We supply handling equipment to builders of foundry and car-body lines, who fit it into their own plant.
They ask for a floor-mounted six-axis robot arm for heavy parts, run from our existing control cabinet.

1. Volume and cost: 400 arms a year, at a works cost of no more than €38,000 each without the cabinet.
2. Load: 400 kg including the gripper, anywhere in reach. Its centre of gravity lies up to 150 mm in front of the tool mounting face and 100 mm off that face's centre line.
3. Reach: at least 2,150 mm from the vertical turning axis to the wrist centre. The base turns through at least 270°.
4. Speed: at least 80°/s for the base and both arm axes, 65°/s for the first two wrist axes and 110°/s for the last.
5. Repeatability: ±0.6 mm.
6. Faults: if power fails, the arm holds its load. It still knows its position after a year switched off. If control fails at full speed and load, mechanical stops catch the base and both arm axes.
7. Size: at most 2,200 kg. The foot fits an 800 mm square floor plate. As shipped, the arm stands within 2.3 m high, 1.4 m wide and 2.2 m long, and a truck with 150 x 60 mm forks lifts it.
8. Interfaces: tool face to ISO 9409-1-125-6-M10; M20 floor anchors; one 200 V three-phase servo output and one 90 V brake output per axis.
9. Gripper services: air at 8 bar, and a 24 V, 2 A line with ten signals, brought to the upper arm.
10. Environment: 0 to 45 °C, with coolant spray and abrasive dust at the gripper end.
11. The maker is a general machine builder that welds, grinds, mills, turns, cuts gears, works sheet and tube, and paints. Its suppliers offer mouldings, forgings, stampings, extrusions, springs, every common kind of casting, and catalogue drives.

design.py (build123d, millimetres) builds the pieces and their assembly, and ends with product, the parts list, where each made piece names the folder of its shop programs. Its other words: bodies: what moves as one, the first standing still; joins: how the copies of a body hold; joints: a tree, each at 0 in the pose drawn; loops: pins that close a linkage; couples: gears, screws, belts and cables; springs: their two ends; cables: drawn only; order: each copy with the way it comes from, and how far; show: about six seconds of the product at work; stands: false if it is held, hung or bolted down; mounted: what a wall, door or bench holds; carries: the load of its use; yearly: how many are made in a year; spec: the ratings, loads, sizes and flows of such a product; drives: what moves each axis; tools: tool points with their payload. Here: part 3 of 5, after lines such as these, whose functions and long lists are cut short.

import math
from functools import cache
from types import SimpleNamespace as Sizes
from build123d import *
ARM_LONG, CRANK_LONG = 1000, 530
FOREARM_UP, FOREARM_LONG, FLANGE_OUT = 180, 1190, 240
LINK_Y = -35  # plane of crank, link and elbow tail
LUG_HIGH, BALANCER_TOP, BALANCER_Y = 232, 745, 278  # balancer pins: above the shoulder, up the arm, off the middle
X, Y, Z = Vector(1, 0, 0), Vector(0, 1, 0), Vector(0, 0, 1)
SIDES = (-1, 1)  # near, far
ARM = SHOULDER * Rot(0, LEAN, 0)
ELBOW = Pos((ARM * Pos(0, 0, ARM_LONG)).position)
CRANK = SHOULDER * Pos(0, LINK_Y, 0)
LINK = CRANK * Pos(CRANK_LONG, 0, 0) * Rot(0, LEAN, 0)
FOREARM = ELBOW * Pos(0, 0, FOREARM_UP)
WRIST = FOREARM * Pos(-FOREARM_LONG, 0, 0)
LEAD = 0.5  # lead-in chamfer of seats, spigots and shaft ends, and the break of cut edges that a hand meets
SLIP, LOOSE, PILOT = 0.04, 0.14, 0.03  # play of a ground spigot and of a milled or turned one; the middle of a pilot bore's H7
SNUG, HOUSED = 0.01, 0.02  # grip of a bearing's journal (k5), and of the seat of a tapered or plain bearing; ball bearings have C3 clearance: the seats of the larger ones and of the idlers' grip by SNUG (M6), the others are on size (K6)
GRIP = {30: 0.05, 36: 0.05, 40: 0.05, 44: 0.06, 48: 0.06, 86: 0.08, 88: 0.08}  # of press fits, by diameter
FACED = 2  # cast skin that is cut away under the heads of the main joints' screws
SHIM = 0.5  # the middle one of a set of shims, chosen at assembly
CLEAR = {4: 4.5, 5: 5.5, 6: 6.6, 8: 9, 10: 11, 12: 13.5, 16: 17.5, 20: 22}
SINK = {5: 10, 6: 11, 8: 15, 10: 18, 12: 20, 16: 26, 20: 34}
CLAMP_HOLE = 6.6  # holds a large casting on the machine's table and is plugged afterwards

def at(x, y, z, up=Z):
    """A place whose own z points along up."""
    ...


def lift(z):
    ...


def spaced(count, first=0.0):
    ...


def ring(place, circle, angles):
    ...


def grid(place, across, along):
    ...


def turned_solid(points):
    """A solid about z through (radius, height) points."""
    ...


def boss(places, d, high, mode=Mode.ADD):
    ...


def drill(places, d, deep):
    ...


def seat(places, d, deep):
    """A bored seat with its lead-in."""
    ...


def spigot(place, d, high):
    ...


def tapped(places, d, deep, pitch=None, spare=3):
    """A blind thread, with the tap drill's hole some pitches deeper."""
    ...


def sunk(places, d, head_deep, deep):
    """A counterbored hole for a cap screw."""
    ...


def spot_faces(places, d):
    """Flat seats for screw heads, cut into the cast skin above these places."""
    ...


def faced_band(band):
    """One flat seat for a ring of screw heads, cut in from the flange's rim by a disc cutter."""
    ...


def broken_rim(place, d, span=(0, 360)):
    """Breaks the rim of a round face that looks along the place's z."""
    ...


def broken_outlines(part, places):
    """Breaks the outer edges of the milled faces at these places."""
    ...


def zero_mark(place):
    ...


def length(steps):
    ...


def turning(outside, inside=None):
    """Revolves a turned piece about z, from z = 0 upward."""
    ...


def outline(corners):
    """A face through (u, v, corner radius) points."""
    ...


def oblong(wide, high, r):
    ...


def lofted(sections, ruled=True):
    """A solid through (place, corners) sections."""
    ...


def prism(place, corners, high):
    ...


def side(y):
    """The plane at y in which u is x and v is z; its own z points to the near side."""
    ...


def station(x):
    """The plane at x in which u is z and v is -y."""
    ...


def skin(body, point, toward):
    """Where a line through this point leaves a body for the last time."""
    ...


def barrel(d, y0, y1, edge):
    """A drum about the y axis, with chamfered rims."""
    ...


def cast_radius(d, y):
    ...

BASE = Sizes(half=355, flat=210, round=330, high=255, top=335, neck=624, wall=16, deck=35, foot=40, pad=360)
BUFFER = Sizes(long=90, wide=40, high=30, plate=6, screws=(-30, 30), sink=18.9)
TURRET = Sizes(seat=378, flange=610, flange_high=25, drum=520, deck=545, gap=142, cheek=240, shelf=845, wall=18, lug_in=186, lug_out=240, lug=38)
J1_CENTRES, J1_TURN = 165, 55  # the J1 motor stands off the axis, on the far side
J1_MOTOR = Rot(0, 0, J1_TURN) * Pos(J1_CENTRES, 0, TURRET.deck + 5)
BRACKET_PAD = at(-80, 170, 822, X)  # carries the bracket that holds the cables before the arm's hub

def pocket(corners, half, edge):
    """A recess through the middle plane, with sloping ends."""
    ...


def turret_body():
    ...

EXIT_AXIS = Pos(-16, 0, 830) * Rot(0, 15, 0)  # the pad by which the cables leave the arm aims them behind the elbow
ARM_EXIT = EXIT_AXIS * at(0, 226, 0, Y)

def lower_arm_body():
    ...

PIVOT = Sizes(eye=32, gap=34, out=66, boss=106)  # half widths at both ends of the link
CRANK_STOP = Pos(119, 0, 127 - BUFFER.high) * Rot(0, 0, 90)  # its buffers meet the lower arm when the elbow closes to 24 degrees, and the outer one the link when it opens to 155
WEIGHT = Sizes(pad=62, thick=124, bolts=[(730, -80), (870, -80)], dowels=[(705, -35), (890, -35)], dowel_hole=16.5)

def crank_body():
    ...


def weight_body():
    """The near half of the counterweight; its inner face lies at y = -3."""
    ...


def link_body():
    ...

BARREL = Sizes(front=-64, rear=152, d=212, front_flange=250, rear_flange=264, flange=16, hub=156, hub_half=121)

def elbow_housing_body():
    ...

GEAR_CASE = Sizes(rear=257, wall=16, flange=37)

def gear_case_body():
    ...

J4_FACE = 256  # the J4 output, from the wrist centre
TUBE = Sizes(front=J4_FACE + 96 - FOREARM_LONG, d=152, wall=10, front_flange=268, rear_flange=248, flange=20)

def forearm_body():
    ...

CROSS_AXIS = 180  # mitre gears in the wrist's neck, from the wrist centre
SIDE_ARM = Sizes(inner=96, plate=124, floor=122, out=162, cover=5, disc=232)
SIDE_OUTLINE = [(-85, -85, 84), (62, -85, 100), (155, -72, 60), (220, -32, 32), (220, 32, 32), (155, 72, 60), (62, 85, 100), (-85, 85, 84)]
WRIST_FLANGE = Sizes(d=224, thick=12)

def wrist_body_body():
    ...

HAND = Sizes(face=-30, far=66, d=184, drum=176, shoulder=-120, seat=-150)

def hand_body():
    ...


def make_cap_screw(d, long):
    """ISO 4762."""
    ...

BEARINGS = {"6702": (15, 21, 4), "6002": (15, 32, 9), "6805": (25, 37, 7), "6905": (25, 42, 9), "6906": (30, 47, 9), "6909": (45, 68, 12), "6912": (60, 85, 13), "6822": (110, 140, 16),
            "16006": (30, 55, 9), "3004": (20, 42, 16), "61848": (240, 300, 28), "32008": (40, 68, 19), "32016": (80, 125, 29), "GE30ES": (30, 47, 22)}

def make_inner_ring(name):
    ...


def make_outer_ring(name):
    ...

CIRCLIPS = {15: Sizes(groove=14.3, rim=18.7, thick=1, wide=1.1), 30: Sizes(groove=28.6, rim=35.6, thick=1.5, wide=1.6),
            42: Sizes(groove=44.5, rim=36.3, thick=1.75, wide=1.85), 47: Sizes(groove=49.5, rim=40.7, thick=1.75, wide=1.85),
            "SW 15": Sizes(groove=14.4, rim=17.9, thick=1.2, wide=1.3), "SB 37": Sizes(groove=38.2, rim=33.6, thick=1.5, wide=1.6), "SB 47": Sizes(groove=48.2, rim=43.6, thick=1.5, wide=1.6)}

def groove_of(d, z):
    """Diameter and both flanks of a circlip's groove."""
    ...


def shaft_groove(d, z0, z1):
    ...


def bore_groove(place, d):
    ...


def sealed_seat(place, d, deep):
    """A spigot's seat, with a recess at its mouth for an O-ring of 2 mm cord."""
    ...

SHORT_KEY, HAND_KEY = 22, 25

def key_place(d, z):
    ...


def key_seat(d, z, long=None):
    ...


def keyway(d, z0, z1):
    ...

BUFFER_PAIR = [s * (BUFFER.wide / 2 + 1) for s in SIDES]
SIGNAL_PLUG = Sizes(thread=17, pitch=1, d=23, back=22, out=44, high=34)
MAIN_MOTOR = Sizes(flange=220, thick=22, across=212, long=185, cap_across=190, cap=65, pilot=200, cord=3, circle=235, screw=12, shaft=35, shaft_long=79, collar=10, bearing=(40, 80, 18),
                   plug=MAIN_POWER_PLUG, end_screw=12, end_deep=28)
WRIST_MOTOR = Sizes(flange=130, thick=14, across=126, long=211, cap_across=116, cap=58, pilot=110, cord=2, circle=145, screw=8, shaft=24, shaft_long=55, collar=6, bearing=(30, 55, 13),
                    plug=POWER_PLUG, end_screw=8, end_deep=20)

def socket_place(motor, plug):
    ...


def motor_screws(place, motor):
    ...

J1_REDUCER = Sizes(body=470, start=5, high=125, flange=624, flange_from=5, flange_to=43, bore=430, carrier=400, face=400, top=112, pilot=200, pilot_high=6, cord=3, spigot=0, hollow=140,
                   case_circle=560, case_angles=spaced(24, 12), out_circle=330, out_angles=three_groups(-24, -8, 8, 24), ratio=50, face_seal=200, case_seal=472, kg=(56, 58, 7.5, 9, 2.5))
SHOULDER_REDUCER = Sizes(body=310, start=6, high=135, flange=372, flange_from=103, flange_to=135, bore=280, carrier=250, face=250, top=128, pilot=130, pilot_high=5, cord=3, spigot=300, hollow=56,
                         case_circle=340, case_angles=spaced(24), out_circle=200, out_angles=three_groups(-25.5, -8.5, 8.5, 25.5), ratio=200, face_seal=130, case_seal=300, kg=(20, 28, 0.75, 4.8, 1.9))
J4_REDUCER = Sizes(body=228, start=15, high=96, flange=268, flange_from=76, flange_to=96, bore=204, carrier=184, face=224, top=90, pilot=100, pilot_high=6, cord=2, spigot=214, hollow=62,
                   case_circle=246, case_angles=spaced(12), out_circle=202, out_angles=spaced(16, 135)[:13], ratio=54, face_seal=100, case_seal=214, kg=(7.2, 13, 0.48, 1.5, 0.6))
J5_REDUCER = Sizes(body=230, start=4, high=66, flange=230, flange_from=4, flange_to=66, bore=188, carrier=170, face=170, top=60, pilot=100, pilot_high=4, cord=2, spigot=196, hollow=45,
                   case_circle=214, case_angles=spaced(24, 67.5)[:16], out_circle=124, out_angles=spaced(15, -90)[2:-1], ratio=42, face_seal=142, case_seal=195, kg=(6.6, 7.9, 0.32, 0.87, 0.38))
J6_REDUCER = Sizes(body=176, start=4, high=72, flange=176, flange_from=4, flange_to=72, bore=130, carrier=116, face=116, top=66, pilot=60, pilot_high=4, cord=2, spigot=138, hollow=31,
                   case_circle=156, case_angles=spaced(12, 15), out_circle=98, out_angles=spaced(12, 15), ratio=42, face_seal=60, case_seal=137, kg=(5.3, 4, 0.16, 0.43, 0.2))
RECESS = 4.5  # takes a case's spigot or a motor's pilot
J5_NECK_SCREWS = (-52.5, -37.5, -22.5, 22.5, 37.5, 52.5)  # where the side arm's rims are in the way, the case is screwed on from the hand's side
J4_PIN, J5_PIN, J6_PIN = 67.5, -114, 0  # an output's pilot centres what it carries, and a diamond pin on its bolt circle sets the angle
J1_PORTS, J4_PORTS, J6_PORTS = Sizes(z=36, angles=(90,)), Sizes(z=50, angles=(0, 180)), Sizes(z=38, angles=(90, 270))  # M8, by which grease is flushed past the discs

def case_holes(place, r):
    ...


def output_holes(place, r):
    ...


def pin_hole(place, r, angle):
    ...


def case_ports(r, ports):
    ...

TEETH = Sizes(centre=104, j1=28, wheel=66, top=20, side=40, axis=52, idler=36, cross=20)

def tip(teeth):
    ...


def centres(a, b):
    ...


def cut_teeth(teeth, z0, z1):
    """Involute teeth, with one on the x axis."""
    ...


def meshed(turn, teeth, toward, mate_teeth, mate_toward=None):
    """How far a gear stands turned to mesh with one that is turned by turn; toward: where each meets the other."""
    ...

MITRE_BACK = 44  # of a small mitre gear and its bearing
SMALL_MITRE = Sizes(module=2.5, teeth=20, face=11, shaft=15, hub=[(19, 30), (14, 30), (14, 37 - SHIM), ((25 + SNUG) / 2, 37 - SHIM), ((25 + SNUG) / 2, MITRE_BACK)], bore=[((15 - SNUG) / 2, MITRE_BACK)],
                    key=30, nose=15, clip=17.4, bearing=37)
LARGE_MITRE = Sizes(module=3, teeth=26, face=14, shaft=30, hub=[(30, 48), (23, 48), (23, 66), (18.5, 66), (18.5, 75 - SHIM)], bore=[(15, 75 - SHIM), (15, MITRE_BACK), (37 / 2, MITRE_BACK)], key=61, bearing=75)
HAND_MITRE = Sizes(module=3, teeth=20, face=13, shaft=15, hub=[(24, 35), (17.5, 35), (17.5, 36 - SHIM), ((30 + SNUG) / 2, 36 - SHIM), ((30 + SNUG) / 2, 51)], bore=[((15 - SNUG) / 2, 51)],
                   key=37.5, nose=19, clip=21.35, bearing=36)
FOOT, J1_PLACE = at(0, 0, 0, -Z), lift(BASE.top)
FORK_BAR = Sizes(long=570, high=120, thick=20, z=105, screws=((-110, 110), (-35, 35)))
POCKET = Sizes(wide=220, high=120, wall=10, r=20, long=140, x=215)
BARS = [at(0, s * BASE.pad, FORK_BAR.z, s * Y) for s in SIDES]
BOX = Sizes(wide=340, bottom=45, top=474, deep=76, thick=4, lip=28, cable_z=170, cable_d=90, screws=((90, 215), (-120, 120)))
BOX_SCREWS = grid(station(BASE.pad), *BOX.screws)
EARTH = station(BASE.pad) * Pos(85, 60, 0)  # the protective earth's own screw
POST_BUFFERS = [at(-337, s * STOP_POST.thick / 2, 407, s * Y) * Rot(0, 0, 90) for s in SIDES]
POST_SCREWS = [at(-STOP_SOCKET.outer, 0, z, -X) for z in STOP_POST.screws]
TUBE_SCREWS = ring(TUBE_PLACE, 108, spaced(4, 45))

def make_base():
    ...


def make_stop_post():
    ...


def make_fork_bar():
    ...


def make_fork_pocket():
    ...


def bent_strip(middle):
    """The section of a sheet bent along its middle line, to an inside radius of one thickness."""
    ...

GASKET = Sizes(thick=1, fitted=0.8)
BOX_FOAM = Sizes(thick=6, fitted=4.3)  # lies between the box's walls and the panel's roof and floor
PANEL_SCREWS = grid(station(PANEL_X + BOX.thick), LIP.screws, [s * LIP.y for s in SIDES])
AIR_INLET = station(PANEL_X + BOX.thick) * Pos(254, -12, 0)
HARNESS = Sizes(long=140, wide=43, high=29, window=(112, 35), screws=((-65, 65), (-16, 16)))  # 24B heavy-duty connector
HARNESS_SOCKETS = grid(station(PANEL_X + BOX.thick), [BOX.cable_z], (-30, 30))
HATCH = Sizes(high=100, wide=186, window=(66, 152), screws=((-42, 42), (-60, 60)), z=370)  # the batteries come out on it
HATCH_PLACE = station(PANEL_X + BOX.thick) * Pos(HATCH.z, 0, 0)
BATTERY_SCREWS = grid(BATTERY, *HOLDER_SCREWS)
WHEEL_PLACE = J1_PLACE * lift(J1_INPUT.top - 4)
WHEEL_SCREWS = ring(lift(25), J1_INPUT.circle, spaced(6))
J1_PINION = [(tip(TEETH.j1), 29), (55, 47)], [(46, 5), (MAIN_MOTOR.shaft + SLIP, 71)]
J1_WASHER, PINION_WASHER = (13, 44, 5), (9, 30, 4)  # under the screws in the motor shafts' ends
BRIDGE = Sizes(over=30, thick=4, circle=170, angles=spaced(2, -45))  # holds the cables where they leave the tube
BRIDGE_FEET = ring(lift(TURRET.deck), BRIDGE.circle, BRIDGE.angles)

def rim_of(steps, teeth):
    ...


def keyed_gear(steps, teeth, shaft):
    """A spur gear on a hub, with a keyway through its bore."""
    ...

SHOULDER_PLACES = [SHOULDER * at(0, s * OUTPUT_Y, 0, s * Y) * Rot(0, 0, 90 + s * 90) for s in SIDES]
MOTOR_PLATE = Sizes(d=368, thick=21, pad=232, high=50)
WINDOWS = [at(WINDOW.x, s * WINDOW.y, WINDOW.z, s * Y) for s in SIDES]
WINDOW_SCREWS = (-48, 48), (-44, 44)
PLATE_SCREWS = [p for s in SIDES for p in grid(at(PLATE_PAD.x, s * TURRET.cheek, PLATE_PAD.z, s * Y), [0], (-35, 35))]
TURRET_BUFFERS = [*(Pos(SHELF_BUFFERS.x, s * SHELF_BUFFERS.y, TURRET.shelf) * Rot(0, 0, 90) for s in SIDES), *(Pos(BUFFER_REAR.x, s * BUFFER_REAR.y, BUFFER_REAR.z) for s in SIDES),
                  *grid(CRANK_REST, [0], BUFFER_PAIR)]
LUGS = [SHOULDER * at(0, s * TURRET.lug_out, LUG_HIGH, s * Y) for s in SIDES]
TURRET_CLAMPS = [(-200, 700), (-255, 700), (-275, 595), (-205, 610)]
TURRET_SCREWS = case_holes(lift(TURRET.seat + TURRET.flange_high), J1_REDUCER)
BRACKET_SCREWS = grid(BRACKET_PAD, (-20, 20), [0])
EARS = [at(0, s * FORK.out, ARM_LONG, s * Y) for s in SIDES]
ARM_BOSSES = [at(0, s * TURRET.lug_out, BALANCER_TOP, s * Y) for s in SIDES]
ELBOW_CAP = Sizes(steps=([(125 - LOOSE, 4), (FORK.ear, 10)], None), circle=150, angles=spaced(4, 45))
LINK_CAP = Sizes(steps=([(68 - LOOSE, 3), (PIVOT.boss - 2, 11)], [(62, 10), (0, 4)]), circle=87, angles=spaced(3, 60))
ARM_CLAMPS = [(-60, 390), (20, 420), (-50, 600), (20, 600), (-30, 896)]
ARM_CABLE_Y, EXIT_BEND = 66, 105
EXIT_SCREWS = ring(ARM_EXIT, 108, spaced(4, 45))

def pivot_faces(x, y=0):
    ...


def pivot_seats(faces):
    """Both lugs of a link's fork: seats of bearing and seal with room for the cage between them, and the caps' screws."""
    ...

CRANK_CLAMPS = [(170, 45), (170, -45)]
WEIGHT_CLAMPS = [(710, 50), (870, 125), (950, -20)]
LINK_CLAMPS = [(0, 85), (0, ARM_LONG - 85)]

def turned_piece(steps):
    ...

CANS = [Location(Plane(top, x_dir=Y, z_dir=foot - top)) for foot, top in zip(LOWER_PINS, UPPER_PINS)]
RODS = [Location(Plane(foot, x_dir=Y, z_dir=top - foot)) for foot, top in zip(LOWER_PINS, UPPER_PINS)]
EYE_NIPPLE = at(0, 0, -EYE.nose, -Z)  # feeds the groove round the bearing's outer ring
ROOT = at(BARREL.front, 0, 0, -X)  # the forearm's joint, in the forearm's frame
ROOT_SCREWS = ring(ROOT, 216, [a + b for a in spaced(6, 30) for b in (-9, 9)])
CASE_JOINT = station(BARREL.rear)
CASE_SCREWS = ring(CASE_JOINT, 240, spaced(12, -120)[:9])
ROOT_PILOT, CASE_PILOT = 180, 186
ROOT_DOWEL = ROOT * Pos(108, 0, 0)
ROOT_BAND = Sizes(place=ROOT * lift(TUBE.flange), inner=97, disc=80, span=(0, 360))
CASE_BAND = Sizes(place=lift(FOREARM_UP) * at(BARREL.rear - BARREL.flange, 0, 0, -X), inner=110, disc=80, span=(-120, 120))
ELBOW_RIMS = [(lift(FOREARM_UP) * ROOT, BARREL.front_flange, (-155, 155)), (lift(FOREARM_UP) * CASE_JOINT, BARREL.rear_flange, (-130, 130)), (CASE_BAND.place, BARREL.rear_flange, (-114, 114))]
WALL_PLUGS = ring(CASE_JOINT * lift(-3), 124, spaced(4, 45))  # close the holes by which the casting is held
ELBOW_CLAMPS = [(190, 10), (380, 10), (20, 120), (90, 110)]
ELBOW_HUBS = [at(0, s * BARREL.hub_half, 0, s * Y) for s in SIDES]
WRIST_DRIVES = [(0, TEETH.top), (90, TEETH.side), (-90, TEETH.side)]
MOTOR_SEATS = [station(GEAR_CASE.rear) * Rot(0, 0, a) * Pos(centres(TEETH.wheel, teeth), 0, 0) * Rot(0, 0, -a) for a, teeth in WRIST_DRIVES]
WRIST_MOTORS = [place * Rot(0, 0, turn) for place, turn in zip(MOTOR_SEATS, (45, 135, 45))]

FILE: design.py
OIL_PORTS = [station(GEAR_CASE.rear) * Pos(u, s * v, 0) for u, v in ((-62, 48), (58, 58)) for s in SIDES]  # two drain, two fill
WHEEL_SHIM = SHIM  # chosen to leave the stack of three wheels 0.1 of end play
# Two brackets on the far side hold the ends of the cables' loop round the elbow; the one on the gear case also carries the gripper's air outlet and socket
LOOP_Y = 298
BRACKET = Sizes(above=80, thick=4, screws=[(-20, 98), (35, 113)], outlets=((-72, -102), [-23]))
BRACKET_OUTLINE = [(-120, -42, 16), (44, -42, 42), (50, 128, 10), (-30, 110, 8), (-48, 20, 12), (-120, -4, 16)]
BRACKET_PLACE = station(GEAR_CASE.rear) * Pos(BRACKET.above, -LOOP_Y, 0)
CASE_BRACKET_SCREWS = [BRACKET_PLACE * Pos(u, v, 0) for u, v in BRACKET.screws]
OUTLETS = [p * Rot(180, 0, 0) for p in grid(BRACKET_PLACE, *BRACKET.outlets)]
ANGLE = Sizes(wide=96, foot=48, leg=68, high=116)  # the arm's bracket: from the window to the end of its foot and to its leg; the leg's height
ANGLE_GLAND = EXIT_AXIS * Pos(0, LOOP_Y, ANGLE.leg)
# The lines to the upper arm lie flat, in two rows: across the bend, toward the near side, diameter. Three power cables, three signal cables, air, and the gripper's cable
ARM_WAYS = [(u, v, d) for u, d in ((7, 13), (-6, 7)) for v in (6, 21, -9)] + [(7, -23, 10), (-6, -23, 9)]
ARM_GLAND = Sizes(d=64, place=BRACKET_PAD * Pos(0, BRACKET_PAD.position.Y - ARM_CABLE_Y, 0))


def make_cable_bracket():
    top = lift(BRACKET.thick)
    with BuildPart() as part:
        extrude(outline(BRACKET_OUTLINE), BRACKET.thick, dir=Z)
        drill(top, ARM_GLAND.d, BRACKET.thick)
        drill([top * Pos(u, v, 0) for u, v in BRACKET.screws], CLEAR[6], BRACKET.thick)
        drill(grid(top, *BRACKET.outlets), 16, BRACKET.thick)
    return part.part


def make_arm_bracket():
    """Its foot lies on the arm's window, with z outward and -y up the arm."""
    t = BRACKET.thick
    with BuildPart() as part:
        strip = bent_strip([(-ANGLE.foot, t / 2), (ANGLE.leg + t / 2, t / 2), (ANGLE.leg + t / 2, ANGLE.high)])
        extrude(Rot(0, 0, -90) * side(ANGLE.wide / 2) * strip, ANGLE.wide, dir=-X)
        drill([lift(t), ARM_EXIT.inverse() * ANGLE_GLAND * lift(t)], ARM_GLAND.d, t)
        drill([ARM_EXIT.inverse() * p * lift(t) for p in EXIT_SCREWS], CLEAR[6], t)
    return part.part


def make_turret_bracket():
    top = lift(BRACKET.thick)
    with BuildPart() as part:
        extrude(outline([(-30, -118, 8), (30, -118, 8), (42, -20, 40), (42, 42, 38), (-42, 42, 38), (-42, -20, 40)]), BRACKET.thick, dir=Z)
        drill(top, ARM_GLAND.d, BRACKET.thick)
        drill([top * ARM_GLAND.place.inverse() * p for p in BRACKET_SCREWS], CLEAR[6], BRACKET.thick)
    return part.part


@cache
def elbow_housing_casting():
    b, axis = BARREL, lift(FOREARM_UP)
    with BuildPart() as part:
        add(elbow_housing_body())
        spigot(axis * CASE_JOINT, CASE_PILOT, 5)
        # hollows
        add(axis * station(0) * turned_solid([(0, b.front), (87, b.front), (87, b.front + 12), (92, b.front + 20), (92, b.rear - 29), (86, b.rear - 23), (0, b.rear - 23)]), mode=Mode.SUBTRACT)
        add(axis * CASE_JOINT * turned_solid([(52, 5), (54, -3), (78, -3), (80, 5)]), mode=Mode.SUBTRACT)
        drill(axis * CASE_JOINT * lift(5), 66, 30)
        add(pocket([(-56, -4, 20), (0, -44, 30), (114, 50, 20), (114, 150, 0), (-36, 150, 0), (-36, 36, 6), (-56, 30, 6)], 78, 8), mode=Mode.SUBTRACT)
        add(barrel(124, -84, 84, 6), mode=Mode.SUBTRACT)
        drill(ELBOW_HUBS, 80, 40)
        channel = [(86, -70, 0), (620, -70, 0), (620, 90, 0), (462, 90, 0), (430, 50, 20), (330, 48, 200), (170, 26, 80), (86, -20, 20)]
        add(prism(side(LINK_Y + PIVOT.gap), channel, 2 * PIVOT.gap), mode=Mode.SUBTRACT)
        drill(pivot_faces(CRANK_LONG, LINK_Y), 46, 34)
    return part.part


def make_elbow_housing():
    axis = lift(FOREARM_UP)
    with BuildPart() as part:
        add(elbow_housing_casting())
        seat(ELBOW_HUBS[0], 88, 40)
        seat(ELBOW_HUBS[1], 86, 40)
        zero_mark(at(-cast_radius(BARREL.hub, BARREL.hub_half - 12), BARREL.hub_half - 12, 0, -X))
        seat(axis * ROOT_DOWEL, 10, 12)
        faced_band(CASE_BAND)
        for rim in ELBOW_RIMS:
            broken_rim(*rim)
        pivot_seats(pivot_faces(CRANK_LONG, LINK_Y))
        seat(axis * ROOT, ROOT_PILOT, 7)
        tapped([axis * p for p in ROOT_SCREWS], 12, 23)
        seat(axis * CASE_JOINT * lift(5), 85 - SNUG, 18)
        seat(axis * CASE_JOINT * lift(-13), 72, 12)
        drill([axis * p for p in CASE_SCREWS], CLEAR[10], BARREL.flange)
        drill([axis * p for p in WALL_PLUGS], 8, 24)
        drill([side(-140) * Pos(u, v, 0) for u, v in ELBOW_CLAMPS], CLAMP_HOLE, 280)
    return part.part


CASE_FLOOR = at(GEAR_CASE.rear - GEAR_CASE.wall, 0, 0, -X)


@cache
def gear_case_casting():
    with BuildPart() as part:
        add(gear_case_body())
        # room for wheels and pinions
        boss(CASE_FLOOR * lift(-2), 180, GEAR_CASE.rear - BARREL.rear, Mode.SUBTRACT)
        boss(CASE_FLOOR * lift(-2), 56, 2)
        for place, d, deep in zip(MOTOR_SEATS, (64, 112, 112), (65, 46, 46)):
            drill(place * lift(-GEAR_CASE.wall), d, deep)
            drill(place, WRIST_MOTOR.pilot - 6, GEAR_CASE.wall + 1)
            drill(place, 36, 75)
    return part.part


def make_gear_case():
    with BuildPart() as part:
        add(gear_case_casting())
        broken_outlines(part, [CASE_JOINT * Rot(180, 0, 0), station(GEAR_CASE.rear)])
        sealed_seat(CASE_JOINT * Rot(180, 0, 0), CASE_PILOT, 6)
        tapped([p * Rot(180, 0, 0) for p in CASE_SCREWS], 10, 16.5)
        seat(CASE_FLOOR, 42, 9 + WHEEL_SHIM)
        drill(CASE_FLOOR, 34, 11)
        tapped(CASE_BRACKET_SCREWS, 6, 14)
        seat(MOTOR_SEATS, WRIST_MOTOR.pilot + LOOSE - SLIP, GEAR_CASE.wall + 1)
        tapped([p for place in WRIST_MOTORS for p in motor_screws(place, WRIST_MOTOR)], 8, 18)
        drill(OIL_PORTS, 16, GEAR_CASE.wall)
    return part.part


NOSE = at(TUBE.front, 0, 0, -X)
NOSE_WALL = NOSE * lift(-11)
NOSE_PLUGS = ring(NOSE_WALL, 110, spaced(4, 45))  # close the holes by which the casting is held
TUBE_PADS = [Pos(x, 0, TUBE.d / 2 + 7) for x in (TUBE.front + 170, BARREL.front - 180)]  # milled, so that equipment and screw heads lie flat
PAD_HOLES = (-22, 22), [0]


@cache
def forearm_casting():
    t, inner = TUBE, TUBE.d / 2 - TUBE.wall
    with BuildPart() as part:
        add(forearm_body())
        spigot(station(BARREL.front), ROOT_PILOT, 6)
        room = [(0, t.front), (98, t.front), (96, t.front + 11), (33, t.front + 11), (33, t.front + 23), (inner + 6, t.front + 23), (inner + 6, t.front + 40), (inner + 1, t.front + 90),
                (inner + 1, BARREL.front - 60), (inner + 8, BARREL.front + 6), (0, BARREL.front + 6)]
        add(station(0) * turned_solid(room), mode=Mode.SUBTRACT)
    return part.part


def make_forearm():
    with BuildPart() as part:
        add(forearm_casting())
        seat(NOSE, J4_REDUCER.spigot + PILOT, RECESS)
        seat(NOSE_WALL, 72, 13)
        drill(case_holes(NOSE, J4_REDUCER), 10, 32)
        drill([p * lift(TUBE.flange) for p in ROOT_SCREWS], CLEAR[12], TUBE.flange)
        faced_band(ROOT_BAND)
        broken_outlines(part, [NOSE, station(BARREL.front), TUBE_PADS[0]])
        broken_rim(ROOT_BAND.place, TUBE.rear_flange)
        seat(ROOT_DOWEL * Rot(180, 0, 0), 10, TUBE.flange)
        drill(NOSE_PLUGS, 8, 13)
        tapped([p for pad in TUBE_PADS for p in grid(pad, *PAD_HOLES)], 6, 10, spare=2)
    return part.part


# the three nested shafts and their gears; z runs rearward along the forearm
J4_WHEEL = [(60 + SNUG, 13), (68, 27), (tip(TEETH.wheel), 16)], [(48 - SLIP - GRIP[48], 42), (61, 2), (68 - SNUG, 12)]
J5_WHEEL = [(45 + SNUG, 12), (51, 4), (tip(TEETH.wheel), 16)], [(30 + SNUG + SLIP, 22), (37, 1), (42, 9)]
J6_WHEEL = [(25 + SNUG, 9), (30, 4), (tip(TEETH.wheel), 16), (30, 6), (25 + SNUG, 9)], [(15 + SLIP, 44)]
WHEELS_AT = [BARREL.rear + z for z in (-13, 31, 54)]
# A screw in the motor shaft's end clamps each pinion against the shaft's collar, the two side pinions through a spacer
PINION_END = 59  # from the motor's face
TOP_PINION = [(tip(TEETH.top), 18), (40, 55)], [(31, 20), (WRIST_MOTOR.shaft + SLIP, PINION_END - WRIST_MOTOR.collar)]
SIDE_PINION = [(tip(TEETH.side), 18), (40, 20)], [(WRIST_MOTOR.shaft + SLIP, 38)]
SPACER_LONG = PINION_END - WRIST_MOTOR.collar - length(SIDE_PINION[0])
PINION_SPACER = [(36, SPACER_LONG)], [(WRIST_MOTOR.shaft + LOOSE, SPACER_LONG)]
APEX = CROSS_AXIS - FOREARM_LONG
J4_OUTPUT = J4_FACE - FOREARM_LONG
# Two sealed ball bearings in the J5 tube's honed bore steady the thin J6 shaft: both then whirl together at 3,000 rpm, above J6's 2,366
STEADIES = (-580, -180)
STEADY_RINGS = [x + z for x in STEADIES for z in (-CIRCLIPS["SW 15"].wide, BEARINGS["6702"][2])]
# Behind the locating bearings: a collar that holds 4 kN is pressed on the J5 tube, by a sleeve that bottoms on the tube's end; the J6 shaft has a circlip and a washer
J5_COLLAR = [(35, 10)], [(30 + SNUG - GRIP[30], 10)]
J5_COLLAR_AT, J6_CLIP = APEX + LARGE_MITRE.bearing + BEARINGS["6906"][2], APEX + MITRE_BACK + 1
# Each tube has a lip seal at both ends, which runs on the shaft within: gear case, J4 reducer and wrist each keep their own fill
J4_SHAFT = Sizes(d=48, grip=-SLIP, bore=36.3, start=J4_OUTPUT + 50, end=WHEELS_AT[0] + 40, keys=(J4_OUTPUT + 77, WHEELS_AT[0] + 20), key_long=None, grooves=[], seal=(30, 37, 4))
J5_SHAFT = Sizes(d=30, grip=SNUG, bore=21 + SNUG, start=APEX + 48, end=WHEELS_AT[1] + 22, keys=(APEX + LARGE_MITRE.key, WHEELS_AT[1] + 8), key_long=SHORT_KEY, grooves=[], seal=(15, 21, 3))
J6_SHAFT = Sizes(d=15, grip=0, bore=0, start=APEX + SMALL_MITRE.nose, end=WHEELS_AT[2] + 42, keys=(APEX + SMALL_MITRE.key, WHEELS_AT[2] + 22), key_long=None,
                 grooves=[groove_of(15, z) for z in (APEX + SMALL_MITRE.clip, J6_CLIP)] + [groove_of("SW 15", z) for z in STEADY_RINGS], seal=None)


def tube_ends(s):
    return [at(0, 0, s.start, -Z), lift(s.end)]


def make_j4_wheel():
    return keyed_gear(J4_WHEEL, TEETH.wheel, 48)


def make_j5_wheel():
    return keyed_gear(J5_WHEEL, TEETH.wheel, 30)


def make_j6_wheel():
    return keyed_gear(J6_WHEEL, TEETH.wheel, 15)


def make_top_pinion():
    return keyed_gear(TOP_PINION, TEETH.top, WRIST_MOTOR.shaft)


def make_side_pinion():
    return keyed_gear(SIDE_PINION, TEETH.side, WRIST_MOTOR.shaft)


def make_pinion_spacer():
    with BuildPart() as part:
        turning(*PINION_SPACER)
        keyway(WRIST_MOTOR.shaft, 0, SPACER_LONG)
    return part.part


def make_j5_collar():
    return turned_piece(J5_COLLAR)


def make_long_shaft(s):
    with BuildPart() as part:
        r = (s.d + s.grip) / 2
        add(turned_solid([(s.bore / 2, s.start), (r - LEAD, s.start), (r, s.start + LEAD), (r, s.end - LEAD), (r - LEAD, s.end), (s.bore / 2, s.end)]))
        for z in s.keys:
            key_seat(s.d, z, s.key_long)
        for groove in s.grooves:
            shaft_groove(*groove)
        if s.seal and s.seal[1] > s.bore:
            drill(tube_ends(s), s.seal[1], s.seal[2] + LEAD)
    return part.part


# ---------------------------------------------------------------- wrist
IDLER_X = centres(TEETH.axis, TEETH.idler)
COVER_SCREWS = ring(side(-SIDE_ARM.out), 156, (90, 150, 210, 270)) + [side(-SIDE_ARM.out) * Pos(u, s * v, 0) for u, v in ((138, 62), (194, 39)) for s in SIDES]
WRIST_JOINT = station(J4_FACE)
WRIST_BAND = Sizes(place=at(J4_FACE - WRIST_FLANGE.thick, 0, 0, -X), inner=93, disc=63, span=(0, 360))
J5_PLACE = side(HAND.face)
GEAR_FLOOR = side(-SIDE_ARM.floor)
GEAR_ROOM = [(-71, -71, 70), (24, -71, 70), (52, -52, 20), (132, -52, 50), (211, -24, 22), (211, 24, 22), (132, 52, 50), (52, 52, 20), (24, 71, 70), (-71, 71, 70)]
WRIST_CLAMPS = ring(lift(0), 110, spaced(4, 45))
CROSS_CLIP, IDLER_SEAT = SIDE_ARM.floor - 6, 18  # level of the circlip behind the cross sleeve's bearings; depth of the idler pin's seat


@cache
def wrist_body_casting():
    with BuildPart() as part:
        add(wrist_body_body())
        # rooms for the spur trains and the mitre gears
        add(prism(GEAR_FLOOR, GEAR_ROOM, SIDE_ARM.out - SIDE_ARM.floor), mode=Mode.SUBTRACT)
        add(side(-SIDE_ARM.inner) * turned_solid([(0, 0), (88, 0), (86, 8), (32, 8), (30, 3), (0, 3)]), mode=Mode.SUBTRACT)
        add(Pos(CROSS_AXIS, 0, 0) * barrel(87, -70, 18, 3), mode=Mode.SUBTRACT)
        add(station(0) * turned_solid([(0, 165), (36, 165), (46, 180), (54, 205), (68, 228), (66, 240), (47, 244), (47, J4_FACE), (0, J4_FACE)]), mode=Mode.SUBTRACT)
        drill([GEAR_FLOOR, GEAR_FLOOR * Pos(CROSS_AXIS, 0, 0)], 42, 58)
    return part.part


def make_wrist_body():
    with BuildPart() as part:
        add(wrist_body_casting())
        seat(WRIST_JOINT, J4_REDUCER.pilot + PILOT, J4_REDUCER.pilot_high + 1)
        drill(output_holes(WRIST_JOINT, J4_REDUCER), CLEAR[8], WRIST_FLANGE.thick)
        seat(pin_hole(WRIST_JOINT, J4_REDUCER, J4_PIN), 10, WRIST_FLANGE.thick)
        faced_band(WRIST_BAND)
        broken_outlines(part, [side(-SIDE_ARM.out), WRIST_JOINT])
        broken_rim(WRIST_BAND.place, WRIST_FLANGE.d)
        spot_faces(case_holes(side(-SIDE_ARM.plate), J5_REDUCER), 14)
        zero_mark(Pos(J4_FACE - 6, 0, WRIST_FLANGE.d / 2))
        seat(at(0, -SIDE_ARM.inner, 0, Y), J5_REDUCER.spigot + PILOT, RECESS)
        drill(case_holes(side(-SIDE_ARM.plate), J5_REDUCER), CLEAR[8], SIDE_ARM.plate - SIDE_ARM.inner)
        tapped(ring(at(0, -SIDE_ARM.inner, 0, Y), J5_REDUCER.case_circle, J5_NECK_SCREWS), 8, 16)
        seat(GEAR_FLOOR, 47, 11)
        seat(GEAR_FLOOR * Pos(CROSS_AXIS, 0, 0), 47, SIDE_ARM.floor - LARGE_MITRE.bearing)
        bore_groove(side(-CROSS_CLIP) * Pos(CROSS_AXIS, 0, 0), 47)
        seat(GEAR_FLOOR * Pos(IDLER_X, 0, 0), 36, IDLER_SEAT)
        tapped(COVER_SCREWS, 5, 12)
        drill([GEAR_FLOOR * p for p in WRIST_CLAMPS], CLAMP_HOLE, 22)
    return part.part


def make_wrist_cover():
    top = side(-SIDE_ARM.out).inverse()
    with BuildPart() as part:
        extrude(outline(SIDE_OUTLINE), SIDE_ARM.cover, dir=Z)
        chamfer(part.faces().sort_by(Axis.Z)[-1].edges(), 1)
        countersink = turned_solid([(0, 0), (2.75, 0), (2.75, SIDE_ARM.cover - 2.95), (5.7, SIDE_ARM.cover), (0, SIDE_ARM.cover)])
        add([top * p * countersink for p in COVER_SCREWS], mode=Mode.SUBTRACT)
        drill(lift(SIDE_ARM.cover), 10, SIDE_ARM.cover)  # grease inlet, M10 x 1
    return part.part


def make_wrist_gasket():
    top = lift(GASKET.thick) * side(-SIDE_ARM.out).inverse()
    with BuildPart() as part:
        extrude(outline(SIDE_OUTLINE), GASKET.thick, dir=Z)
        extrude(outline(GEAR_ROOM), GASKET.thick, dir=Z, mode=Mode.SUBTRACT)
        drill([top * p for p in COVER_SCREWS], CLEAR[5], GASKET.thick)
    return part.part


# spur trains in the side arm; z runs outward, from the middle plane
CROSS_SLEEVE_AT, AXIS_SLEEVE_AT, J5_LEVEL, J6_LEVEL = 46, 52, SIDE_ARM.floor + 2, SIDE_ARM.floor + 16
AXIS_SLEEVE = [(30 - SLIP, 50), (30 + SNUG, J5_LEVEL - 54 - AXIS_SLEEVE_AT), (36, 4), (tip(TEETH.axis), 12)], [(20, J5_LEVEL + 2 - AXIS_SLEEVE_AT), (28, 1), (32, 9)]
CROSS_SLEEVE = [(30 + SNUG, CROSS_CLIP - CROSS_SLEEVE_AT), (36, J5_LEVEL - CROSS_CLIP), (tip(TEETH.cross), 12)], [(20, J5_LEVEL + 2 - CROSS_SLEEVE_AT), (28, 1), (32, 9)]
AXIS_KEY, CROSS_KEY = 19, LARGE_MITRE.key - CROSS_SLEEVE_AT  # from the inner end
AXIS_SPINDLE = [(15 - SLIP, J5_LEVEL + 3 - HAND_MITRE.nose), (15 + SNUG, 9), (19, 2), (tip(TEETH.axis), 12)], None
CROSS_SPINDLE = [(15 + SNUG, J5_LEVEL + 12 - SMALL_MITRE.nose), (19, 2), (tip(TEETH.cross), 12)], None
CROSS_SPINDLE_KEY, AXIS_SPINDLE_KEY = (g.key - g.nose for g in (SMALL_MITRE, HAND_MITRE))
CROSS_GROOVE, AXIS_GROOVE = (groove_of(15, g.clip - g.nose) for g in (SMALL_MITRE, HAND_MITRE))
# Each idler's bearing lies in the middle of its teeth; J5's lasts 7,700 h at rated torque and top speed, longer than the reducer
IDLER_RIM = 1.5
IDLER = [(tip(TEETH.idler), 12)], [(49, IDLER_RIM), (55 - SNUG, 12 - IDLER_RIM)]
IDLER_PIN = [(36 + GRIP[36], IDLER_SEAT + 2 + IDLER_RIM), (30 - SNUG, 27.5)], None
IDLER_GROOVE = groove_of(30, IDLER_SEAT + 25 + IDLER_RIM)
SPACER_AT = LARGE_MITRE.bearing + BEARINGS["6906"][2]
SPACER = [(36, CROSS_CLIP - 9 - SPACER_AT)], [(30.2, CROSS_CLIP - 9 - SPACER_AT)]
# The J6 input shaft is located by a double-row bearing, which lies between a shoulder and a circlip in the hand
HAND_BEARING, HAND_CLIP = 53, 69  # from the wrist centre
J6_INPUT = [(15 + SNUG, HAND_BEARING - 1.5 - HAND_MITRE.nose), (20 + SNUG, HAND_CLIP - HAND_BEARING + 1.5), (25, 82), (15 - SLIP, 35)], None
J6_INPUT_KEYS = AXIS_SPINDLE_KEY, 150

def gear_shaft(steps, teeth, key, groove=None):
    """A spur gear cut on the end of its own keyed shaft."""
    with BuildPart() as part:
        turning(*steps)
        cut_teeth(teeth, *rim_of(steps, teeth))
        key_seat(*key)
        if groove:
            shaft_groove(*groove)
    return part.part


def make_axis_sleeve():
    return gear_shaft(AXIS_SLEEVE, TEETH.axis, (30, AXIS_KEY))


def make_cross_sleeve():
    return gear_shaft(CROSS_SLEEVE, TEETH.cross, (30, CROSS_KEY, SHORT_KEY))


def make_axis_spindle():
    return gear_shaft(AXIS_SPINDLE, TEETH.axis, (15, AXIS_SPINDLE_KEY, HAND_KEY), AXIS_GROOVE)


def make_cross_spindle():
    return gear_shaft(CROSS_SPINDLE, TEETH.cross, (15, CROSS_SPINDLE_KEY), CROSS_GROOVE)


def make_idler():
    with BuildPart() as part:
        turning(*IDLER)
        cut_teeth(TEETH.idler, 0, 12)
    return part.part


def make_idler_pin():
    with BuildPart() as part:
        turning(*IDLER_PIN)
        shaft_groove(*IDLER_GROOVE)
    return part.part


def make_spacer():
    return turned_piece(SPACER)


def make_j6_input_shaft():
    with BuildPart() as part:
        turning(*J6_INPUT)
        shaft_groove(*AXIS_GROOVE)
        for z in J6_INPUT_KEYS:
            key_seat(15, z, HAND_KEY)
    return part.part


J6_PLACE = lift(HAND.seat - J6_REDUCER.high)
HAND_OPENING, HAND_UNDER = at(0, HAND.far, 0, Y), at(0, 0, HAND.seat, -Z)
HAND_COVER = Sizes(pilot=150, steps=([(150 - LOOSE, 4), (HAND.d - 8, 8)], None), circle=165, angles=spaced(6))
HAND_SCREWS = [p * Rot(180, 0, 0) for p in output_holes(side(HAND.face + 16), J5_REDUCER)]
# ISO 9409-1-125-6-M10
TOOL_FLANGE = Sizes(steps=([(160, 13), (146, 5)], [(80, 6), (40, 7.5), (J6_REDUCER.pilot + PILOT, 4.5)]), circle=125, angles=spaced(6, 30))


@cache
def hand_casting():
    with BuildPart() as part:
        add(hand_body())
        # hollows round the last mitre pair and over the J6 reducer
        add(barrel(145, HAND.face + 16 + FACED, HAND.far + 10, 1), mode=Mode.SUBTRACT)
        drill(J5_PLACE, 86, 20)
        boss(lift(-80), 54, 43)
        drill(HAND_OPENING * lift(20), HAND.d - 4, 20)
        drill(HAND_UNDER, 122, 16)
        add(lofted([(Pos(0, 22, HAND.seat + 15), oblong(108, 78, 38)), (Pos(0, 22, -92), oblong(116, 76, 28))]), mode=Mode.SUBTRACT)
        drill(lift(-30), 36, 50)
        drill(lift(-HAND_CLIP - 6), 45, 65)
    return part.part


def make_hand():
    with BuildPart() as part:
        add(hand_casting())
        seat(J5_PLACE, J5_REDUCER.pilot + PILOT, RECESS)
        drill(HAND_SCREWS, CLEAR[10], 16)
        sealed_seat(HAND_OPENING, HAND_COVER.pilot, 5)
        tapped(ring(HAND_OPENING, HAND_COVER.circle, HAND_COVER.angles), 5, 11)
        seat(HAND_UNDER, J6_REDUCER.spigot + PILOT, RECESS)
        tapped(case_holes(HAND_UNDER, J6_REDUCER), 8, 16)
        seat(at(0, 0, -HAND_CLIP - 6, -Z), 42, HAND_CLIP + 6 - HAND_BEARING)
        bore_groove(at(0, 0, -HAND_CLIP, -Z), 42)
        spot_faces(HAND_SCREWS, SINK[10])
        seat(pin_hole(J5_PLACE, J5_REDUCER, J5_PIN), 10, 11)
        zero_mark(at(-HAND.d / 2, HAND.face + 10, 0, -X))
    return part.part


def make_hand_cover():
    with BuildPart() as part:
        turning(*HAND_COVER.steps)
        drill(ring(lift(12), HAND_COVER.circle, HAND_COVER.angles), CLEAR[5], 8)
        drill(lift(12), 10, 12)  # grease outlet, M10 x 1
    return part.part


def make_tool_flange():
    """z = 0 is the tool's face."""
    face = at(0, 0, 0, -Z)
    with BuildPart() as part:
        turning(*TOOL_FLANGE.steps)
        sunk(output_holes(face, J6_REDUCER), 8, 9, 18)
        drill(ring(face, TOOL_FLANGE.circle, TOOL_FLANGE.angles), 10, 18)
        seat(face * Pos(TOOL_FLANGE.circle / 2, 0, 0), 10, 18)  # H7 dowel hole
        seat(pin_hole(face, J6_REDUCER, J6_PIN), 6, 18)
        zero_mark(at(80, 0, 7, X))
    return part.part


# ---------------------------------------------------------------- where the copies stand
FLIP = Rot(180, 0, 0)


def spin(angle):
    return Rot(0, 0, angle)


def spur_train(cross):
    """How far cross gear, idler and axis gear stand turned in the wrist's side arm."""
    idler = meshed(cross, TEETH.cross, 180, TEETH.idler)
    return Sizes(cross=cross, idler=idler, axis=meshed(idler, TEETH.idler, 180, TEETH.axis))


J5_TRAIN, J6_TRAIN = (spur_train(meshed(0, g.teeth, 90, g.teeth, 0)) for g in (LARGE_MITRE, SMALL_MITRE))
J6_INPUT_TURN = meshed(J6_TRAIN.axis, HAND_MITRE.teeth, 270, HAND_MITRE.teeth, 90)

SHOULDER_DRIVES = SHOULDER_PLACES[::-1]  # J2, J3
MOTOR_PLATES = [p * lift(SHOULDER_REDUCER.high) for p in SHOULDER_DRIVES]
MAIN_MOTORS = [J1_MOTOR * spin(90), *(p * lift(MOTOR_PLATE.high) for p in MOTOR_PLATES)]  # the J1 motor's sockets look outward, away from the crank
MAIN_ROTORS = [J1_MOTOR * spin(meshed(0, TEETH.centre, J1_TURN, TEETH.j1) - J1_TURN), *MAIN_MOTORS[1:]]
REAR_MOTORS = [FOREARM * p for p in WRIST_MOTORS]
REAR_ROTORS = [FOREARM * p * spin(meshed(0, TEETH.wheel, a, teeth)) for p, (a, teeth) in zip(MOTOR_SEATS, WRIST_DRIVES)]
MOTORS = [(p, MAIN_MOTOR) for p in MAIN_MOTORS] + [(p, WRIST_MOTOR) for p in REAR_MOTORS]
PLUG_TURNS = 180, 180, 0, 180, 180, 180
POWER_PLUGS = [p * socket_place(m, m.plug) * spin(a) for (p, m), a in zip(MOTORS, PLUG_TURNS)]
SIGNAL_PLUGS = [p * socket_place(m, SIGNAL_PLUG) * spin(a) for (p, m), a in zip(MOTORS, PLUG_TURNS)]

SHAFT_LINE = FOREARM * station(0)
NECK = WRIST * station(CROSS_AXIS)
CROSS_LINE, IDLER_LINE, PITCH_LINE = (WRIST * side(0) * Pos(x, 0, 0) for x in (CROSS_AXIS, IDLER_X, 0))
J6_LINE = WRIST * at(0, 0, 0, -Z) * spin(J6_INPUT_TURN)
J4_UNIT, J5_UNIT, J6_UNIT = WRIST * WRIST_JOINT, WRIST * J5_PLACE, WRIST * J6_PLACE
LARGE_MITRES = [NECK, CROSS_LINE * spin(J5_TRAIN.cross)]
SMALL_MITRES = [NECK, CROSS_LINE * spin(J6_TRAIN.cross)]
HAND_MITRES = [PITCH_LINE * spin(J6_TRAIN.axis), J6_LINE]
SLEEVES = [LARGE_MITRES[1], PITCH_LINE * spin(J5_TRAIN.axis)]
IDLERS = [IDLER_LINE * lift(J5_LEVEL) * spin(J5_TRAIN.idler), IDLER_LINE * lift(J6_LEVEL) * spin(J6_TRAIN.idler)]
LONG_KEYS = [SHAFT_LINE * key_place(48, z) for z in J4_SHAFT.keys] + [SLEEVES[1] * key_place(30, AXIS_SLEEVE_AT + AXIS_KEY)]
SHORT_KEYS = [SHAFT_LINE * key_place(30, z) for z in J5_SHAFT.keys] + [SLEEVES[0] * key_place(30, LARGE_MITRE.key)]
SMALL_KEYS = [SHAFT_LINE * key_place(15, z) for z in J6_SHAFT.keys] + [SMALL_MITRES[1] * key_place(15, SMALL_MITRE.key)]
HAND_KEYS = [HAND_MITRES[0] * key_place(15, HAND_MITRE.key)] + [J6_LINE * key_place(15, HAND_MITRE.nose + z) for z in J6_INPUT_KEYS]
NOSE_CLIPS = [p * lift(SMALL_MITRE.clip) for p in SMALL_MITRES] + [p * lift(HAND_MITRE.clip) for p in HAND_MITRES]
MITRE_SHIMS = [p * lift(LARGE_MITRE.bearing - SHIM) for p in LARGE_MITRES] + [HAND_MITRES[0] * lift(HAND_MITRE.bearing - SHIM)]
J1_PINION_PLACE = MAIN_ROTORS[0] * lift(-MAIN_MOTOR.collar - length(J1_PINION[0]))
PINIONS = [REAR_ROTORS[0] * lift(-WRIST_MOTOR.collar - length(TOP_PINION[0])), REAR_ROTORS[1] * lift(-PINION_END), REAR_ROTORS[2] * lift(-WRIST_MOTOR.collar - SPACER_LONG) * FLIP]
J1_WASHER_PLACE = J1_PINION_PLACE * lift(J1_PINION[1][0][1]) * FLIP
PINION_WASHERS = [p * lift(-PINION_END) * FLIP for p in REAR_ROTORS]
DIAMOND_PINS = [pin_hole(J4_UNIT, J4_REDUCER, J4_PIN) * FLIP, pin_hole(J5_UNIT, J5_REDUCER, J5_PIN) * FLIP]
REDUCER_PORTS = [unit * p for unit, r, ports in ((J1_PLACE, J1_REDUCER, J1_PORTS), (J4_UNIT, J4_REDUCER, J4_PORTS), (J6_UNIT, J6_REDUCER, J6_PORTS)) for p in case_ports(r, ports)]
COVER_PLACE = WRIST * side(-SIDE_ARM.out - GASKET.fitted)

ELBOW_FACES = [ARM * p for p in EARS]
LINK_FACES = [CRANK * p for p in pivot_faces(CRANK_LONG)] + [ELBOW * p for p in pivot_faces(CRANK_LONG, LINK_Y)]
WEIGHTS = [CRANK * Pos(0, s * WEIGHT.pad, 0) for s in SIDES]
HUB_FACE = SHOULDER_PLACES[0]
PIN_FACES = LUGS + [ARM * p for p in ARM_BOSSES]
BUFFERS = POST_BUFFERS + TURRET_BUFFERS + grid(CRANK * CRANK_STOP, [0], BUFFER_PAIR)
BUFFER_SCREWS = [p for place in BUFFERS for p in grid(place * lift(BUFFER.plate - 0.5), BUFFER.screws, [0])]
JOURNAL = BALANCER_Y - TURRET.lug_out - BEARINGS["GE30ES"][2] / 2
NIPPLES = [p * EYE_NIPPLE for p in RODS + CANS] + [p * lift(10) for p in ELBOW_FACES] + [p * lift(11) for p in LINK_FACES]
BOX_GASKETS = [Pos(BASE.pad + BOX.deep / 2, 0, z) for z in (BOX.bottom - BOX_FOAM.fitted, BOX.top + BOX_FOAM.fitted - BOX_FOAM.thick)]
# before the hub, in the arm's window, and at both ends of the elbow's loop
ARM_GLANDS = [ARM_GLAND.place, ARM * ARM_EXIT * FLIP * lift(-BRACKET.thick), ARM * ANGLE_GLAND * lift(BRACKET.thick) * FLIP, FOREARM * BRACKET_PLACE * lift(BRACKET.thick) * FLIP * spin(180)]
BULKHEADS = [AIR_INLET, *(FOREARM * p for p in OUTLETS)]  # air in, air out, the gripper's socket
# each casting whose clamp holes are plugged: its place, its outer body, the holes, and the sides on which they open
PLUGGED = {
    "Turret-1": (Pos(), turret_body, TURRET_CLAMPS, SIDES), "Lower arm-1": (ARM, lower_arm_body, ARM_CLAMPS, SIDES), "Crank-1": (CRANK, crank_body, CRANK_CLAMPS, SIDES),
    "Elbow housing-1": (ELBOW, elbow_housing_body, ELBOW_CLAMPS, SIDES), "Link-1": (LINK, link_body, LINK_CLAMPS, SIDES),
    "Near weight-1": (WEIGHTS[0], weight_body, WEIGHT_CLAMPS, [-1]), "Far weight-1": (WEIGHTS[1], lambda: mirror(weight_body(), Plane.XZ), WEIGHT_CLAMPS, [1]),
}
HOLE_PLUGS = [(casting, s, hole) for casting, (_, _, clamps, sides) in PLUGGED.items() for s in sides for hole in clamps]

# each bearing: its place, the copy that its inner ring sits on, and the one that holds its outer ring
FITTED = {
    "6822": [(lift(505), "Centre wheel-1", "Turret-1")],
    "61848": [(HUB_FACE * lift(-42), "Crank hub-1", "Lower arm-1")],
    "32016": [(p * lift(-55), "Elbow pin-1", "Lower arm-1") for p in ELBOW_FACES],
    "32008": [(p * lift(-23), f"Link pin-{k // 2 + 1}", ("Crank-1", "Elbow housing-1")[k // 2]) for k, p in enumerate(LINK_FACES)],
    "GE30ES": [(p * lift(JOURNAL), f"Balancer pin-{k}", f"Balancer eye-{k}") for k, p in enumerate(PIN_FACES, 1)],
    "6912": [(SHAFT_LINE * lift(WHEELS_AT[0]), "J4 wheel-1", "Elbow housing-1")],
    "6909": [(SHAFT_LINE * lift(WHEELS_AT[1]), "J5 wheel-1", "J4 wheel-1")],
    "6905": [(SHAFT_LINE * lift(WHEELS_AT[2]), "J6 wheel-1", "J5 wheel-1"), (FOREARM * station(GEAR_CASE.rear - GEAR_CASE.wall), "J6 wheel-1", "Gear case-1")],
    "16006": [*((p * lift(IDLER_RIM), "Idler pin-1", f"Idler-{k}") for k, p in enumerate(IDLERS, 1)), (HAND_MITRES[0] * lift(HAND_MITRE.bearing), "Hand mitre gear-1", "J5 reducer carrier-1")],
    "3004": [(J6_LINE * lift(HAND_BEARING), "J6 input shaft-1", "Hand-1")],
    "6906": [(NECK * lift(LARGE_MITRE.bearing), "J5 shaft-1", "J4 reducer carrier-1"), (CROSS_LINE * lift(LARGE_MITRE.bearing), "Cross sleeve-1", "Wrist body-1"),
             (CROSS_LINE * lift(CROSS_CLIP - 9), "Cross sleeve-1", "Wrist body-1"), (PITCH_LINE * lift(SIDE_ARM.floor - 11), "Axis sleeve-1", "Wrist body-1")],
    "6805": [(p * lift(SMALL_MITRE.bearing), f"Small mitre gear-{k}", f"Large mitre gear-{k}") for k, p in enumerate(SMALL_MITRES, 1)],
    "6702": [(SHAFT_LINE * lift(x), "J6 shaft-1", "J5 shaft-1") for x in STEADIES],
    "6002": [(CROSS_LINE * lift(J5_LEVEL + 3), "Cross spindle-1", "Cross sleeve-1"), (PITCH_LINE * lift(J5_LEVEL + 3), "Axis spindle-1", "Axis sleeve-1")],
}


def placed(places, piece):
    return [p * piece for p in places]


def inner_rings(name):
    return placed([p for p, _, _ in FITTED[name]], make_inner_ring(name))


def outer_rings(name):
    return placed([p for p, _, _ in FITTED[name]], make_outer_ring(name))


def hole_plug_place(casting, s, hole):
    place, body, *_ = PLUGGED[casting]
    return place * at(*skin(body(), (hole[0], 0, hole[1]), s * Y), s * Y) * lift(-1)


def tube_seals(s):
    return [SHAFT_LINE * end * lift(-s.seal[2] - LEAD) for end in tube_ends(s)]


def motor_bearing_places(places, m):
    return [p * lift(z) for p in places for z in (2, m.long - 2 - m.bearing[2])]


def raised(places, z):
    return [p * lift(z) for p in places]


def reversed_at(places, z):
    return [p * lift(z) * FLIP for p in places]


# Cap screws of class 12.9: thread, length, and where their heads bear.
# All threads, the balancers' too, are set in thread locker; plugs, and screws whose holes open into a grease room, are bedded in sealant, which isn't drawn
SCREWS = {
    "Fork bar screw": (16, 45, [p for bar in BARS for p in grid(bar * lift(FORK_BAR.thick), *FORK_BAR.screws)]),
    "Box screw": (8, 20, raised(BOX_SCREWS, BOX.thick)),
    "Earth screw": (8, 20, [EARTH * lift(BOX.thick + 1)]),
    "Panel screw": (4, 10, PANEL_SCREWS),
    "Hatch screw": (4, 10, grid(HATCH_PLACE * lift(GASKET.fitted + BOX.thick), *HATCH.screws)),
    "Post screw": (12, 40, POST_SCREWS),
    "Socket screw": (4, 10, [p for place in HARNESS_SOCKETS for p in grid(place * lift(5), *HARNESS.screws)]),
    "Battery screw": (4, 8, raised(BATTERY_SCREWS, 4)),
    "Tube screw": (6, 20, raised(TUBE_SCREWS, 8)),
    "J1 carrier screw": (16, 120, output_holes(J1_PLACE * lift(J1_REDUCER.top - 16), J1_REDUCER)),
    "Wheel screw": (8, 35, [WHEEL_PLACE * p for p in WHEEL_SCREWS]),
    "J1 pinion screw": (12, 30, [J1_WASHER_PLACE * lift(J1_WASHER[2])]),
    "Turret screw": (12, 40, TURRET_SCREWS),
    "Turret bracket screw": (6, 16, raised(BRACKET_SCREWS, BRACKET.thick)),
    "Bridge screw": (8, 50, raised(BRIDGE_FEET, BRIDGE.over + BRIDGE.thick)),
    "Side cover screw": (6, 12, [p for place in WINDOWS for p in grid(place * lift(3), *WINDOW_SCREWS)]),
    "Cable plate screw": (8, 16, raised(PLATE_SCREWS, 4)),
    "J2 carrier screw": (16, 140, output_holes(SHOULDER_DRIVES[0] * lift(SHOULDER_REDUCER.top - 16), SHOULDER_REDUCER)),
    "J3 carrier screw": (16, 200, output_holes(SHOULDER_DRIVES[1] * lift(SHOULDER_REDUCER.top - 16), SHOULDER_REDUCER)),
    "Shoulder screw": (12, 80, [p for plate in MOTOR_PLATES for p in case_holes(plate * lift(MOTOR_PLATE.thick), SHOULDER_REDUCER)]),
    "Main motor screw": (12, 45, [p for motor in MAIN_MOTORS for p in motor_screws(motor * lift(MAIN_MOTOR.thick), MAIN_MOTOR)]),
    "Weight screw": (20, 110, [CRANK * at(u, s * (WEIGHT.pad + WEIGHT.thick - 40), v, s * Y) for s in SIDES for u, v in WEIGHT.bolts]),
    "Elbow cap screw": (6, 16, [p for face in ELBOW_FACES for p in ring(face * lift(3.5), ELBOW_CAP.circle, ELBOW_CAP.angles)]),
    "Link cap screw": (5, 16, [p for face in LINK_FACES for p in ring(face * lift(5.5), LINK_CAP.circle, LINK_CAP.angles)]),
    "Retainer screw": (10, 25, raised(PIN_FACES, JOURNAL + 30)),
    "Root screw": (12, 40, [FOREARM * p * lift(TUBE.flange) for p in ROOT_SCREWS]),
    "Gear case screw": (10, 30, reversed_at([FOREARM * p for p in CASE_SCREWS], -BARREL.flange)),
    "Pinion screw": (8, 25, raised(PINION_WASHERS, PINION_WASHER[2])),
    "Wrist motor screw": (8, 30, [p for motor in REAR_MOTORS for p in motor_screws(motor * lift(WRIST_MOTOR.thick), WRIST_MOTOR)]),
    "Bracket screw": (6, 16, [FOREARM * p * lift(BRACKET.thick) for p in CASE_BRACKET_SCREWS]),
    "Arm bracket screw": (6, 12, [ARM * p * lift(BRACKET.thick) for p in EXIT_SCREWS]),
    "Pad screw": (6, 8, grid(FOREARM * TUBE_PADS[0], *PAD_HOLES)),
    "Drum screw": (10, 40, reversed_at(case_holes(J4_UNIT, J4_REDUCER), J4_REDUCER.flange_from)),
    "Wrist screw": (8, 25, reversed_at(output_holes(J4_UNIT, J4_REDUCER), -WRIST_FLANGE.thick)),
    "J5 case screw": (8, 45, case_holes(WRIST * side(-SIDE_ARM.plate), J5_REDUCER)),
    "J5 neck screw": (8, 65, reversed_at(ring(J5_UNIT, J5_REDUCER.case_circle, J5_NECK_SCREWS), J5_REDUCER.start + 9)),
    "Hand screw": (10, 30, [WRIST * p for p in HAND_SCREWS]),
    "Hand cover screw": (5, 16, ring(WRIST * HAND_OPENING * lift(8), HAND_COVER.circle, HAND_COVER.angles)),
    "J6 case screw": (8, 70, reversed_at(case_holes(J6_UNIT, J6_REDUCER), J6_REDUCER.start + 12)),
    "Flange screw": (8, 20, reversed_at(output_holes(J6_UNIT, J6_REDUCER), -9)),
}


def screws(name):
    d, long, places = SCREWS[name]
    return placed(places, make_cap_screw(d, long))


if __name__ == "__main__":
    assembly = Compound(children=[
        make_base(),  # Base-1
        make_stop_post(),  # Stop post-1
        *placed(BARS, make_fork_bar()),  # Fork bar
        *placed([bar * Pos(s * POCKET.x, 0, FORK_BAR.thick + POCKET.wide / 2) for bar in BARS for s in SIDES], make_fork_pocket()),  # Fork pocket
